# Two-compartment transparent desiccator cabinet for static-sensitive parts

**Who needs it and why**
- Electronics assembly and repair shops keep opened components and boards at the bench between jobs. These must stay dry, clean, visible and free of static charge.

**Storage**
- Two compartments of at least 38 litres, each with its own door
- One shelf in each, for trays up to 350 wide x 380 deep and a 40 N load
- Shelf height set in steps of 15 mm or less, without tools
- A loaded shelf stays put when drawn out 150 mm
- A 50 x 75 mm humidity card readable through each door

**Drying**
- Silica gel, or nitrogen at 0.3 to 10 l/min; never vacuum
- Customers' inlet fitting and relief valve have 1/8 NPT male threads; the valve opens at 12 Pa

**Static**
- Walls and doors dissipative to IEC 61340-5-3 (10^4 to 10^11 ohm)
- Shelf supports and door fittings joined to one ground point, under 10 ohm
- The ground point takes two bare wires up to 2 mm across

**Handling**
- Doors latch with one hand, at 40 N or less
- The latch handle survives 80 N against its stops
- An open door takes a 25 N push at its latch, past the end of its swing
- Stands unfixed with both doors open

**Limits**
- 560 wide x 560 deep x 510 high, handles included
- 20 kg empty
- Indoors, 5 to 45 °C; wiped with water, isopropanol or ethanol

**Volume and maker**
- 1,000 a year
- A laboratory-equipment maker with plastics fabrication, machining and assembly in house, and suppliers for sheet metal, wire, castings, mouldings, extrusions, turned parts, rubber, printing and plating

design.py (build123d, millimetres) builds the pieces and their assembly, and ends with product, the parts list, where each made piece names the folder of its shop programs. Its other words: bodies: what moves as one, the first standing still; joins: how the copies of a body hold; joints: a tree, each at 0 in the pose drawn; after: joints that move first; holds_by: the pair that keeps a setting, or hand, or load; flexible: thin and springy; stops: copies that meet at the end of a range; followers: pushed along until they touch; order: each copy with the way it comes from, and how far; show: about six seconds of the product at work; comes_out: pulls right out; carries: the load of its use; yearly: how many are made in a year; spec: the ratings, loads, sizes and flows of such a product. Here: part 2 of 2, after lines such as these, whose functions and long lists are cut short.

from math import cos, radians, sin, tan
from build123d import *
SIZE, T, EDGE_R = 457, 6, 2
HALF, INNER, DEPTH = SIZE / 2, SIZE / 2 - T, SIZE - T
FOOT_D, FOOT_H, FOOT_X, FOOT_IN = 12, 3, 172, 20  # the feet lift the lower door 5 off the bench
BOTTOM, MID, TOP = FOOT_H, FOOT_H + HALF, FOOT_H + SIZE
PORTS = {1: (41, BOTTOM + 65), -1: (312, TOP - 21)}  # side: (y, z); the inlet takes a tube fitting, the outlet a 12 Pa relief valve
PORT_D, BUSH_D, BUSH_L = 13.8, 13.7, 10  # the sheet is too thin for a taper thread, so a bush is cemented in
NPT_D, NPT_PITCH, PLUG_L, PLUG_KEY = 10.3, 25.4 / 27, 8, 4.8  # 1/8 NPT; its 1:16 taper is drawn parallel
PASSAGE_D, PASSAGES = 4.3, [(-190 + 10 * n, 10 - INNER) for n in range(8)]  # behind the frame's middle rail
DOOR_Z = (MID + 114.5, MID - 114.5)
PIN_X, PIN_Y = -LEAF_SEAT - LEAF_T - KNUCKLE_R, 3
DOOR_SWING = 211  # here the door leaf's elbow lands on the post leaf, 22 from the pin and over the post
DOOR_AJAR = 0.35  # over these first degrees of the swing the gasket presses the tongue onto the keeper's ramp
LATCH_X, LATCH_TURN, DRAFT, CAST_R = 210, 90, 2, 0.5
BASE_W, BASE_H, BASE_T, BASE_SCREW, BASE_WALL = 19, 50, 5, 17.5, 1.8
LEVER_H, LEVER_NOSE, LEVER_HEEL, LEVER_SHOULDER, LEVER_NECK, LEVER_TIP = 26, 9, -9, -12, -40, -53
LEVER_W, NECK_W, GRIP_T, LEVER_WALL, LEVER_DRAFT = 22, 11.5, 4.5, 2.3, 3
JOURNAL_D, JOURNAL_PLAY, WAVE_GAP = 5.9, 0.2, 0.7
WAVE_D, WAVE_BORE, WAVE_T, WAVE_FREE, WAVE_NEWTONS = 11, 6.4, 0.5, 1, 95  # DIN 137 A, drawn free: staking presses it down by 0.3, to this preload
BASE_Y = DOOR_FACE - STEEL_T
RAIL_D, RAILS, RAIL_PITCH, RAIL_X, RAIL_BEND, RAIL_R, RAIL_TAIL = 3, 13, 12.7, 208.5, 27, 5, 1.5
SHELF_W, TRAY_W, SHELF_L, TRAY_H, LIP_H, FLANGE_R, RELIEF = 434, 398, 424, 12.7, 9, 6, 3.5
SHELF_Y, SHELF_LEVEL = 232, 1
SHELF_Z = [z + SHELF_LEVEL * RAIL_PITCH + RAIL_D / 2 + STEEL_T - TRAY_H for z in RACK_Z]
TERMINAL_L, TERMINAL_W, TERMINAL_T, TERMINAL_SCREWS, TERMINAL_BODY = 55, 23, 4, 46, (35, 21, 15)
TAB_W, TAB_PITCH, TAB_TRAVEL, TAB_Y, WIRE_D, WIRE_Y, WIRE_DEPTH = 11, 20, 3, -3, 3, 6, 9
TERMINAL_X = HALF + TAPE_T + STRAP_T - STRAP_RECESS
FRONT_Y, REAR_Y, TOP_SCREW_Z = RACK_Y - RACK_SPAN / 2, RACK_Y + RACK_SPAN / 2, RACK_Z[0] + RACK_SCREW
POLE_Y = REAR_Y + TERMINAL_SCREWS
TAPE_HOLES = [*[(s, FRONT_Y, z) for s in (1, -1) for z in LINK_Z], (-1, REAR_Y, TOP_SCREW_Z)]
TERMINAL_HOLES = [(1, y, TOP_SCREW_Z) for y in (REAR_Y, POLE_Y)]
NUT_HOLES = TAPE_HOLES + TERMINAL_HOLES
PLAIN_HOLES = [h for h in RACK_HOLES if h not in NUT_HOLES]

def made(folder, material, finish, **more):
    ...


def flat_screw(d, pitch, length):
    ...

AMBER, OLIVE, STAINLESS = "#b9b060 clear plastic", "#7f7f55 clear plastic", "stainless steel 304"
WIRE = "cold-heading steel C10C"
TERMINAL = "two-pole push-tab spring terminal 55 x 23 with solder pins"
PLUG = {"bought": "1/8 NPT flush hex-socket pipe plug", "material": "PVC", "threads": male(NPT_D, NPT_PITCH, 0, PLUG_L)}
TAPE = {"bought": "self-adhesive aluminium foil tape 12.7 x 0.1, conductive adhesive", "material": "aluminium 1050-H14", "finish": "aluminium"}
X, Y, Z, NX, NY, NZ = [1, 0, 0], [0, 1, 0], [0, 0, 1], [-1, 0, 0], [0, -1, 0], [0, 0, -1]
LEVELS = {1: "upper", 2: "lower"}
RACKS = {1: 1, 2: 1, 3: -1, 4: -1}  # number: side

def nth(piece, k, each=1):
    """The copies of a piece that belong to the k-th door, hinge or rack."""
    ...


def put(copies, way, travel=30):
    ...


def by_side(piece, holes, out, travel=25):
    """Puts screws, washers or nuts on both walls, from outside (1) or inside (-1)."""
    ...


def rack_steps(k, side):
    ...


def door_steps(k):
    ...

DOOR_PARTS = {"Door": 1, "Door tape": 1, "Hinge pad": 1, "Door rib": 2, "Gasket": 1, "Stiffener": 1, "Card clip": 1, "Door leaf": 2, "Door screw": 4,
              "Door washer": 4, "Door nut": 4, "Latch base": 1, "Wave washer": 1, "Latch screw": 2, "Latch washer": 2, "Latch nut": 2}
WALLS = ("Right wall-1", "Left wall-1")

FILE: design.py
CEMENTED = [*[(a, b) for a in ("Deck-1", "Deck-2", "Divider-1") for b in (*WALLS, "Back-1", "Front frame-1")],
            *[(a, b) for a in WALLS for b in ("Back-1", "Front frame-1")],
            *zip(nth("Port bush", 1, 2), WALLS), ("Side cleat-1", WALLS[0]), ("Side cleat-2", WALLS[1]), ("Rear cleat-1", "Back-1"), ("Rear cleat-2", "Back-1"), ("Rear cleat-2", "Deck-2"),
            *[(c, "Divider-1") for c in ("Side cleat-1", "Side cleat-2", "Rear cleat-1")],
            *[(f"Level block-{k}", WALLS[side < 0]) for k, side in RACKS.items()],
            ("Hinge post-1", WALLS[1]), ("Hinge post-1", "Front frame-1"), ("Catch post-1", WALLS[0]), ("Catch post-1", "Front frame-1"),
            *[(c, f"Door-{k}") for k in LEVELS for c in (f"Hinge pad-{k}", *nth("Door rib", k, 2))]]
SEAMS = [pair for floor, ceiling in (("Divider-1", "Deck-2"), ("Deck-1", "Divider-1"))
         for pair in ((floor, WALLS[0]), (floor, "Back-1"), (floor, "Front frame-1"), (ceiling, "Front frame-1"))]
SELF_ADHESIVE = [("Gasket-1", "Door-1"), ("Gasket-2", "Door-2"), ("Door tape-1", "Door-1"), ("Door tape-2", "Door-2"), *[(foot, "Deck-1") for foot in nth("Foot", 1, 4)],
                 ("Front tape-1", WALLS[0]), ("Front tape-1", "Catch post-1"), ("Left tape-1", WALLS[1]), ("Left tape-1", "Hinge post-1"),
                 *[("Rear tape-1", c) for c in ("Deck-2", *WALLS)], *[(f"Seam tape-{n}", panel) for n, pair in enumerate(SEAMS, 1) for panel in pair]]
SEALED = [*[(f"{piece}-{n}", WALLS[side < 0]) for piece, holes in (("Rack screw", PLAIN_HOLES), ("Ground screw", TAPE_HOLES), ("Terminal screw", TERMINAL_HOLES))
            for n, (side, *_) in enumerate(holes, 1)],
          *[(screw, seat) for k in LEVELS
            for piece, each, seat in (("Door screw", 4, f"Door-{k}"), ("Latch screw", 2, f"Door-{k}"), ("Post screw", 4, "Hinge post-1"), ("Keeper screw", 2, "Catch post-1"))
            for screw in nth(piece, k, each)]]
SHELF_IN, SHELF_OUT = SHELF_Y + SHELF_L / 2 - DEPTH, SHELF_Y + SHELF_L / 2 + 10


def acts(k):
    """A visit to one chamber. The foam pushes on the latch with about 56 N (43 to 68 over its grade); lever curves are in N mm, the others in N."""
    level, z, y = LEVELS[k], DOOR_Z[k - 1], BASE_Y - BASE_T - LEVER_H + GRIP_T
    rail = (k - 1) * RAILS + RAILS // 2 + SHELF_LEVEL + 1
    latch = {"joint": f"{level} latch", "grip": f"Latch lever-{k}", "at": [LATCH_X + LEVER_NECK, y, z],
             "by": [[f"Gasket-{k}", "Front frame-1"], [f"Latch lever-{k}", f"Keeper-{k}"], [f"Latch lever-{k}", f"Latch base-{k}"],
                    [f"Wave washer-{k}", f"Pivot washer-{k}"], "grease"]}
    door = {"joint": f"{level} door", "grip": f"Latch lever-{k}", "at": [LATCH_X, y, z], "by": [[f"Door leaf-{2 * k}", f"Hinge pin-{2 * k}"], [f"Gasket-{k}", "Front frame-1"]]}
    shelf = {"joint": f"{level} shelf", "grip": f"Shelf-{k}", "at": [0, SHELF_Y - SHELF_L / 2, SHELF_Z[k - 1] + LIP_H - 3],
             "by": [[f"Shelf-{k}", f"Rack rail-{rail + n * RAILS}"] for n in (0, 2)]}
    moves = [("unlatch", latch, [[0, 0], [1, 670], [5, 670], [6, 410], [28, 190], [40, 140], [88, 140], [LATCH_TURN, 350]]),
             ("open door", door, [[0, -9.2], [0.25, -3.6], [0.65, -1.8], [2.65, -0.5], [6, 0.1], [110, 0.1]]),
             ("draw shelf", shelf, [[0, 0], [1, 4], [5, 3], [150, 3]]),
             ("push shelf in", shelf, [[150, 0], [149, 4], [145, 3], [0, 3]]),
             ("swing door to its gasket", door, [[110, 0.1], [6, 0.1], [2.65, 0.7], [0.65, 2], [0.25, 4], [0, 9.6]]),
             ("latch", latch, [[LATCH_TURN, 140], [40, 140], [38, 240], [28, 300], [6, 950], [5, 670], [1, 670], [0, 1150]])]
    return [{"act": name, **what, "from": curve[0][0], "to": curve[-1][0], "curve": curve, "hold": "Deck-1", "source": "worked"} for name, what, curve in moves]


product = {
    "name": "Two-chamber static-dissipative desiccator cabinet",
    "yearly": 1000,
    "pieces": {
        **{n: made(n.lower().replace(" ", "_"), "PVC", AMBER) for n in ("Deck", "Right wall", "Left wall", "Back", "Divider", "Front frame", "Door")},
        **{n: made(n.lower().replace(" ", "_"), "static-dissipative PVC", "black plastic")  # throughout, not coated
           for n in ("Side cleat", "Rear cleat", "Level block", "Hinge post", "Hinge pad", "Door rib", "Catch post")},
        "Gasket": {"bought": "self-adhesive closed-cell EPDM sponge strip 8 x 7.5 with one sealing ridge, ASTM D1056 2A2 (35 to 63 kPa at 25%)", "material": "foam", "finish": "black rubber"},
        **{n: made(n.lower().replace(" ", "_"), STAINLESS, "stainless steel") for n in ("Stiffener", "Door leaf", "Post leaf", "Shelf")},
        "Hinge pin": made("hinge_pin", STAINLESS, "stainless steel", set=True),
        "Card clip": made("card_clip", "stainless spring steel 301", "stainless steel", flexible=True),
        "Latch base": made("latch_base", "zinc", "chrome"),
        "Latch lever": made("latch_lever", "zinc", "chrome", set=True),
        "Keeper": made("keeper", "zinc", "chrome"),
        "Rack upright": made("rack_upright", WIRE, "chrome"),
        "Rack rail": made("rack_rail", WIRE, "chrome"),
        "Ground strap": made("ground_strap", "brass C260", "tin"),
        **{n: {"bought": b, "finish": "stainless steel"} for n, b in {
            "Rack screw": "ISO7045 M3x8", "Ground screw": "ISO7045 M3x16", "Terminal screw": "ISO7045 M3x20",
            "Door nut": "ISO4032 M3", "Ground nut": "ISO10511 M3", "Latch nut": "ISO10511 M4",
            "Door washer": "ISO7089 M3", "Latch washer": "ISO7089 M4",  # they clamp the door tape, which grounds the coat on the door's inner face
            "Ground washer": "DIN 9021 M3 wide washer", "Lock washer": "DIN 6798 A M3 serrated lock washer",
            "Pivot washer": "DIN 9021 M4 wide washer"}.items()},
        "Wave washer": {"bought": f"DIN 137 A6 curved spring washer, {WAVE_NEWTONS} N at {WAVE_GAP} high", "material": "stainless spring steel 301", "finish": "stainless steel", "flexible": True},
        "Door screw": flat_screw(3, 0.5, 20),
        "Post screw": flat_screw(3, 0.5, 12),
        "Latch screw": flat_screw(4, 0.7, 20),
        "Keeper screw": flat_screw(4, 0.7, 16),
        **{n: TAPE for n in ("Front tape", "Left tape", "Rear tape", "Seam tape", "Door tape")},
        "Terminal": {"bought": TERMINAL, "material": "ABS", "finish": "black plastic"},
        "Terminal contact": {"bought": TERMINAL, "material": "brass C260", "finish": "tin"},
        "Black tab": {"bought": TERMINAL, "material": "ABS", "finish": "black plastic"},
        "Red tab": {"bought": TERMINAL, "material": "ABS", "finish": "#d8261c plastic"},
        "Port bush": {"bought": "PVC flush bushing, 1/4 pipe spigot x 1/8 NPT female", "material": "PVC", "finish": OLIVE,
                      "threads": [{"male": False, "d": NPT_D, "pitch": NPT_PITCH, "from": [0, 0, 0], "to": [0, 0, -BUSH_L]}]},
        "Port plug": {**PLUG, "finish": "#55532f plastic"},
        "Outlet plug": {**PLUG, "finish": "#b8302a plastic"},
        "Foot": {"bought": f"FOOT {FOOT_D}x{FOOT_H}", "finish": "clear"},
    },
    "bodies": {
        "cabinet": ["Deck-1"],
        **{f"{level} pins": nth("Hinge pin", k, 2) for k, level in LEVELS.items()},
        **{f"{level} door": [c for piece, each in DOOR_PARTS.items() for c in nth(piece, k, each)] for k, level in LEVELS.items()},
        **{f"{level} lever": [f"Latch lever-{k}", f"Pivot washer-{k}"] for k, level in LEVELS.items()},
        **{f"{level} shelf": [f"Shelf-{k}"] for k, level in LEVELS.items()},
        "black tab": ["Black tab-1"],
        "red tab": ["Red tab-1"],
    },
    "joins": [
        *[[a, b, "glue"] for a, b in CEMENTED + SELF_ADHESIVE],
        *[[a, b, "glue"] for a, b in SEALED],  # no glue but a thread sealant for plastics: it locks each screw in PVC and shuts the holes in walls and doors
        *[[rail, upright, "weld"] for k in RACKS for rail in nth("Rack rail", k, RAILS) for upright in nth("Rack upright", k, 2)],  # cross-wire resistance welds, 13 a stroke; a jig holds the uprights by their holes
        *[[contact, "Ground strap-1", "solder"] for contact in nth("Terminal contact", 1, 2)],
        *[[f"Latch lever-{k}", f"Pivot washer-{k}", "stake"] for k in LEVELS],
        *[[f"Card clip-{k}", f"Door rib-{2 * k}", "clamp"] for k in LEVELS],
    ],
    "joints": [
        # A door's swing is shared out: what the latch draws in turns the pins in the post leaves, the rest turns the door on the pins
        *[j for (k, level), z in zip(LEVELS.items(), DOOR_Z) for j in (
            {"name": f"{level} seal", "type": "hinge", "on": "cabinet", "moves": f"{level} pins", "at": [PIN_X, PIN_Y, z], "axis": NZ, "range": [0, DOOR_AJAR]},
            {"name": f"{level} door", "type": "hinge", "on": f"{level} pins", "moves": f"{level} door", "at": [PIN_X, PIN_Y, z], "axis": NZ,
             "range": [0, DOOR_SWING - DOOR_AJAR], "after": {f"{level} latch": LATCH_TURN}, "holds_by": "hand"},
            {"name": f"{level} latch", "type": "hinge", "on": f"{level} door", "moves": f"{level} lever", "at": [LATCH_X, BASE_Y - BASE_T, z], "axis": NY,
             "range": [0, LATCH_TURN], "holds_by": [f"Wave washer-{k}", f"Pivot washer-{k}"]},
            {"name": f"{level} shelf", "type": "slide", "on": "cabinet", "moves": f"{level} shelf", "at": [0, SHELF_Y, SHELF_Z[k - 1]], "axis": NY,
             "range": [SHELF_IN, SHELF_OUT], "after": {f"{level} latch": LATCH_TURN, f"{level} door": 110}, "comes_out": True})],
        *[{"name": f"{colour.lower()} tab", "type": "slide", "on": "cabinet", "moves": f"{colour.lower()} tab", "axis": NX, "range": [0, TAB_TRAVEL],
           "at": [TERMINAL_X + TERMINAL_BODY[2], (REAR_Y + POLE_Y + s * TAB_PITCH) / 2, TOP_SCREW_Z + TAB_Y], "holds_by": [f"{colour} tab-1", "Terminal-1"]}
          for colour, s in (("Black", -1), ("Red", 1))],
    ],
    "followers": [{"joint": f"{level} seal", "between": [f"Latch lever-{k}", f"Keeper-{k}"], "toward": 1} for k, level in LEVELS.items()],  # the gasket pushes
    "stops": [s for k, level in LEVELS.items() for s in (
        {"joint": f"{level} latch", "at": 0, "between": [f"Latch lever-{k}", f"Keeper-{k}"]},
        {"joint": f"{level} latch", "at": LATCH_TURN, "between": [f"Latch lever-{k}", f"Latch base-{k}"]},
        {"joint": f"{level} door", "at": 0, "between": [f"Gasket-{k}", "Front frame-1"]},
        {"joint": f"{level} door", "at": DOOR_SWING - DOOR_AJAR, "between": [f"Door leaf-{2 * k}", f"Post leaf-{2 * k}"]},
        {"joint": f"{level} shelf", "at": SHELF_IN, "between": [f"Shelf-{k}", "Back-1"]})],
    "order": [
        {"put": ["Deck-1"]}, put("Left wall-1", NX), put("Side cleat-2", X), put("Divider-1", X), put("Side cleat-1", X), put("Deck-2", X), put("Right wall-1", X),
        put("Level block-1, Level block-2", NX), put("Level block-3, Level block-4", X),
        put("Front frame-1", NY), put("Hinge post-1", NX), put("Catch post-1", X), put("Port bush-1", X), put("Port bush-2", NX),
        put("Front tape-1", X), put("Left tape-1", NX), put("Rear tape-1", Z, 50),
        *[step for k, side in RACKS.items() for step in rack_steps(k, side)],
        *by_side("Ground washer", TAPE_HOLES, 1), *by_side("Ground screw", TAPE_HOLES, 1),
        {"group": "terminal", "steps": [{"put": ["Terminal-1", "Black tab-1", "Red tab-1", *nth("Terminal contact", 1, 2)]}, put("Ground strap-1", NX), put(nth("Terminal screw", 1, 2), X)]},
        put("@terminal", X), put("Ground washer-6", NX),
        *by_side("Lock washer", PLAIN_HOLES + NUT_HOLES, -1), *by_side("Rack screw", PLAIN_HOLES, -1), *by_side("Ground nut", NUT_HOLES, -1),
        put("Rear cleat-1, Rear cleat-2", Y), put("Back-1", Y),
        *[{"put": [f"Seam tape-{n}", f"Seam tape-{n + 4}"], "path": [[-20, 0, rise], [0, -SIZE, 0]]} for n, rise in ((1, 30), (2, 30), (3, 30), (4, -30))], put(nth("Foot", 1, 4), NZ),
        put("Port plug-1", X), put("Outlet plug-1", NX), put("Shelf-1, Shelf-2", NY, SIZE), *door_steps(2), *door_steps(1),
    ],
    "show": [
        {"move": {"upper latch": LATCH_TURN, "lower latch": LATCH_TURN}, "seconds": 0.8},
        {"move": {"upper door": 115, "lower door": 105}, "seconds": 1.3},
        {"move": {"upper shelf": 120, "lower shelf": 150}, "seconds": 1},
        {"move": {"upper shelf": 0, "lower shelf": 0}, "seconds": 1},
        {"move": {"upper door": 0, "lower door": 0}, "seconds": 1.3},
        {"move": {"upper latch": 0, "lower latch": 0}, "seconds": 0.8},
    ],
    "carries": [{"on": [f"Shelf-{k}"], "newtons": 50} for k in LEVELS],
    "spec": {
        "size": [504, 500, TOP], "grams": 17600,
        "loads": [*[{"joint": f"{level} latch", "newtons": 100} for level in LEVELS.values()],  # a hand's full force; collar and keeper stop it, and the pivot washer only rubs
                  *[{"joint": f"{level} door", "newtons": 30} for level in LEVELS.values()]],  # a push on a door that is at the end of its swing
        "mates": [[bush, "NPT 1/8"] for bush in nth("Port bush", 1, 2)],
        "flows": [{"of": "nitrogen", "bar": 0.0002, "in": [HALF - BUSH_L - 2, *PORTS[1]], "out": [BUSH_L + 2 - HALF, *PORTS[-1]], "bore": PASSAGE_D}],
        "wetted": ["Shelf-1", "Shelf-2", "Divider-1", "Deck-1"], "meets": ["water", "ethanol"], "range_c": [-20, 60],
        "acts": [act for k in LEVELS for act in acts(k)],
    },
}
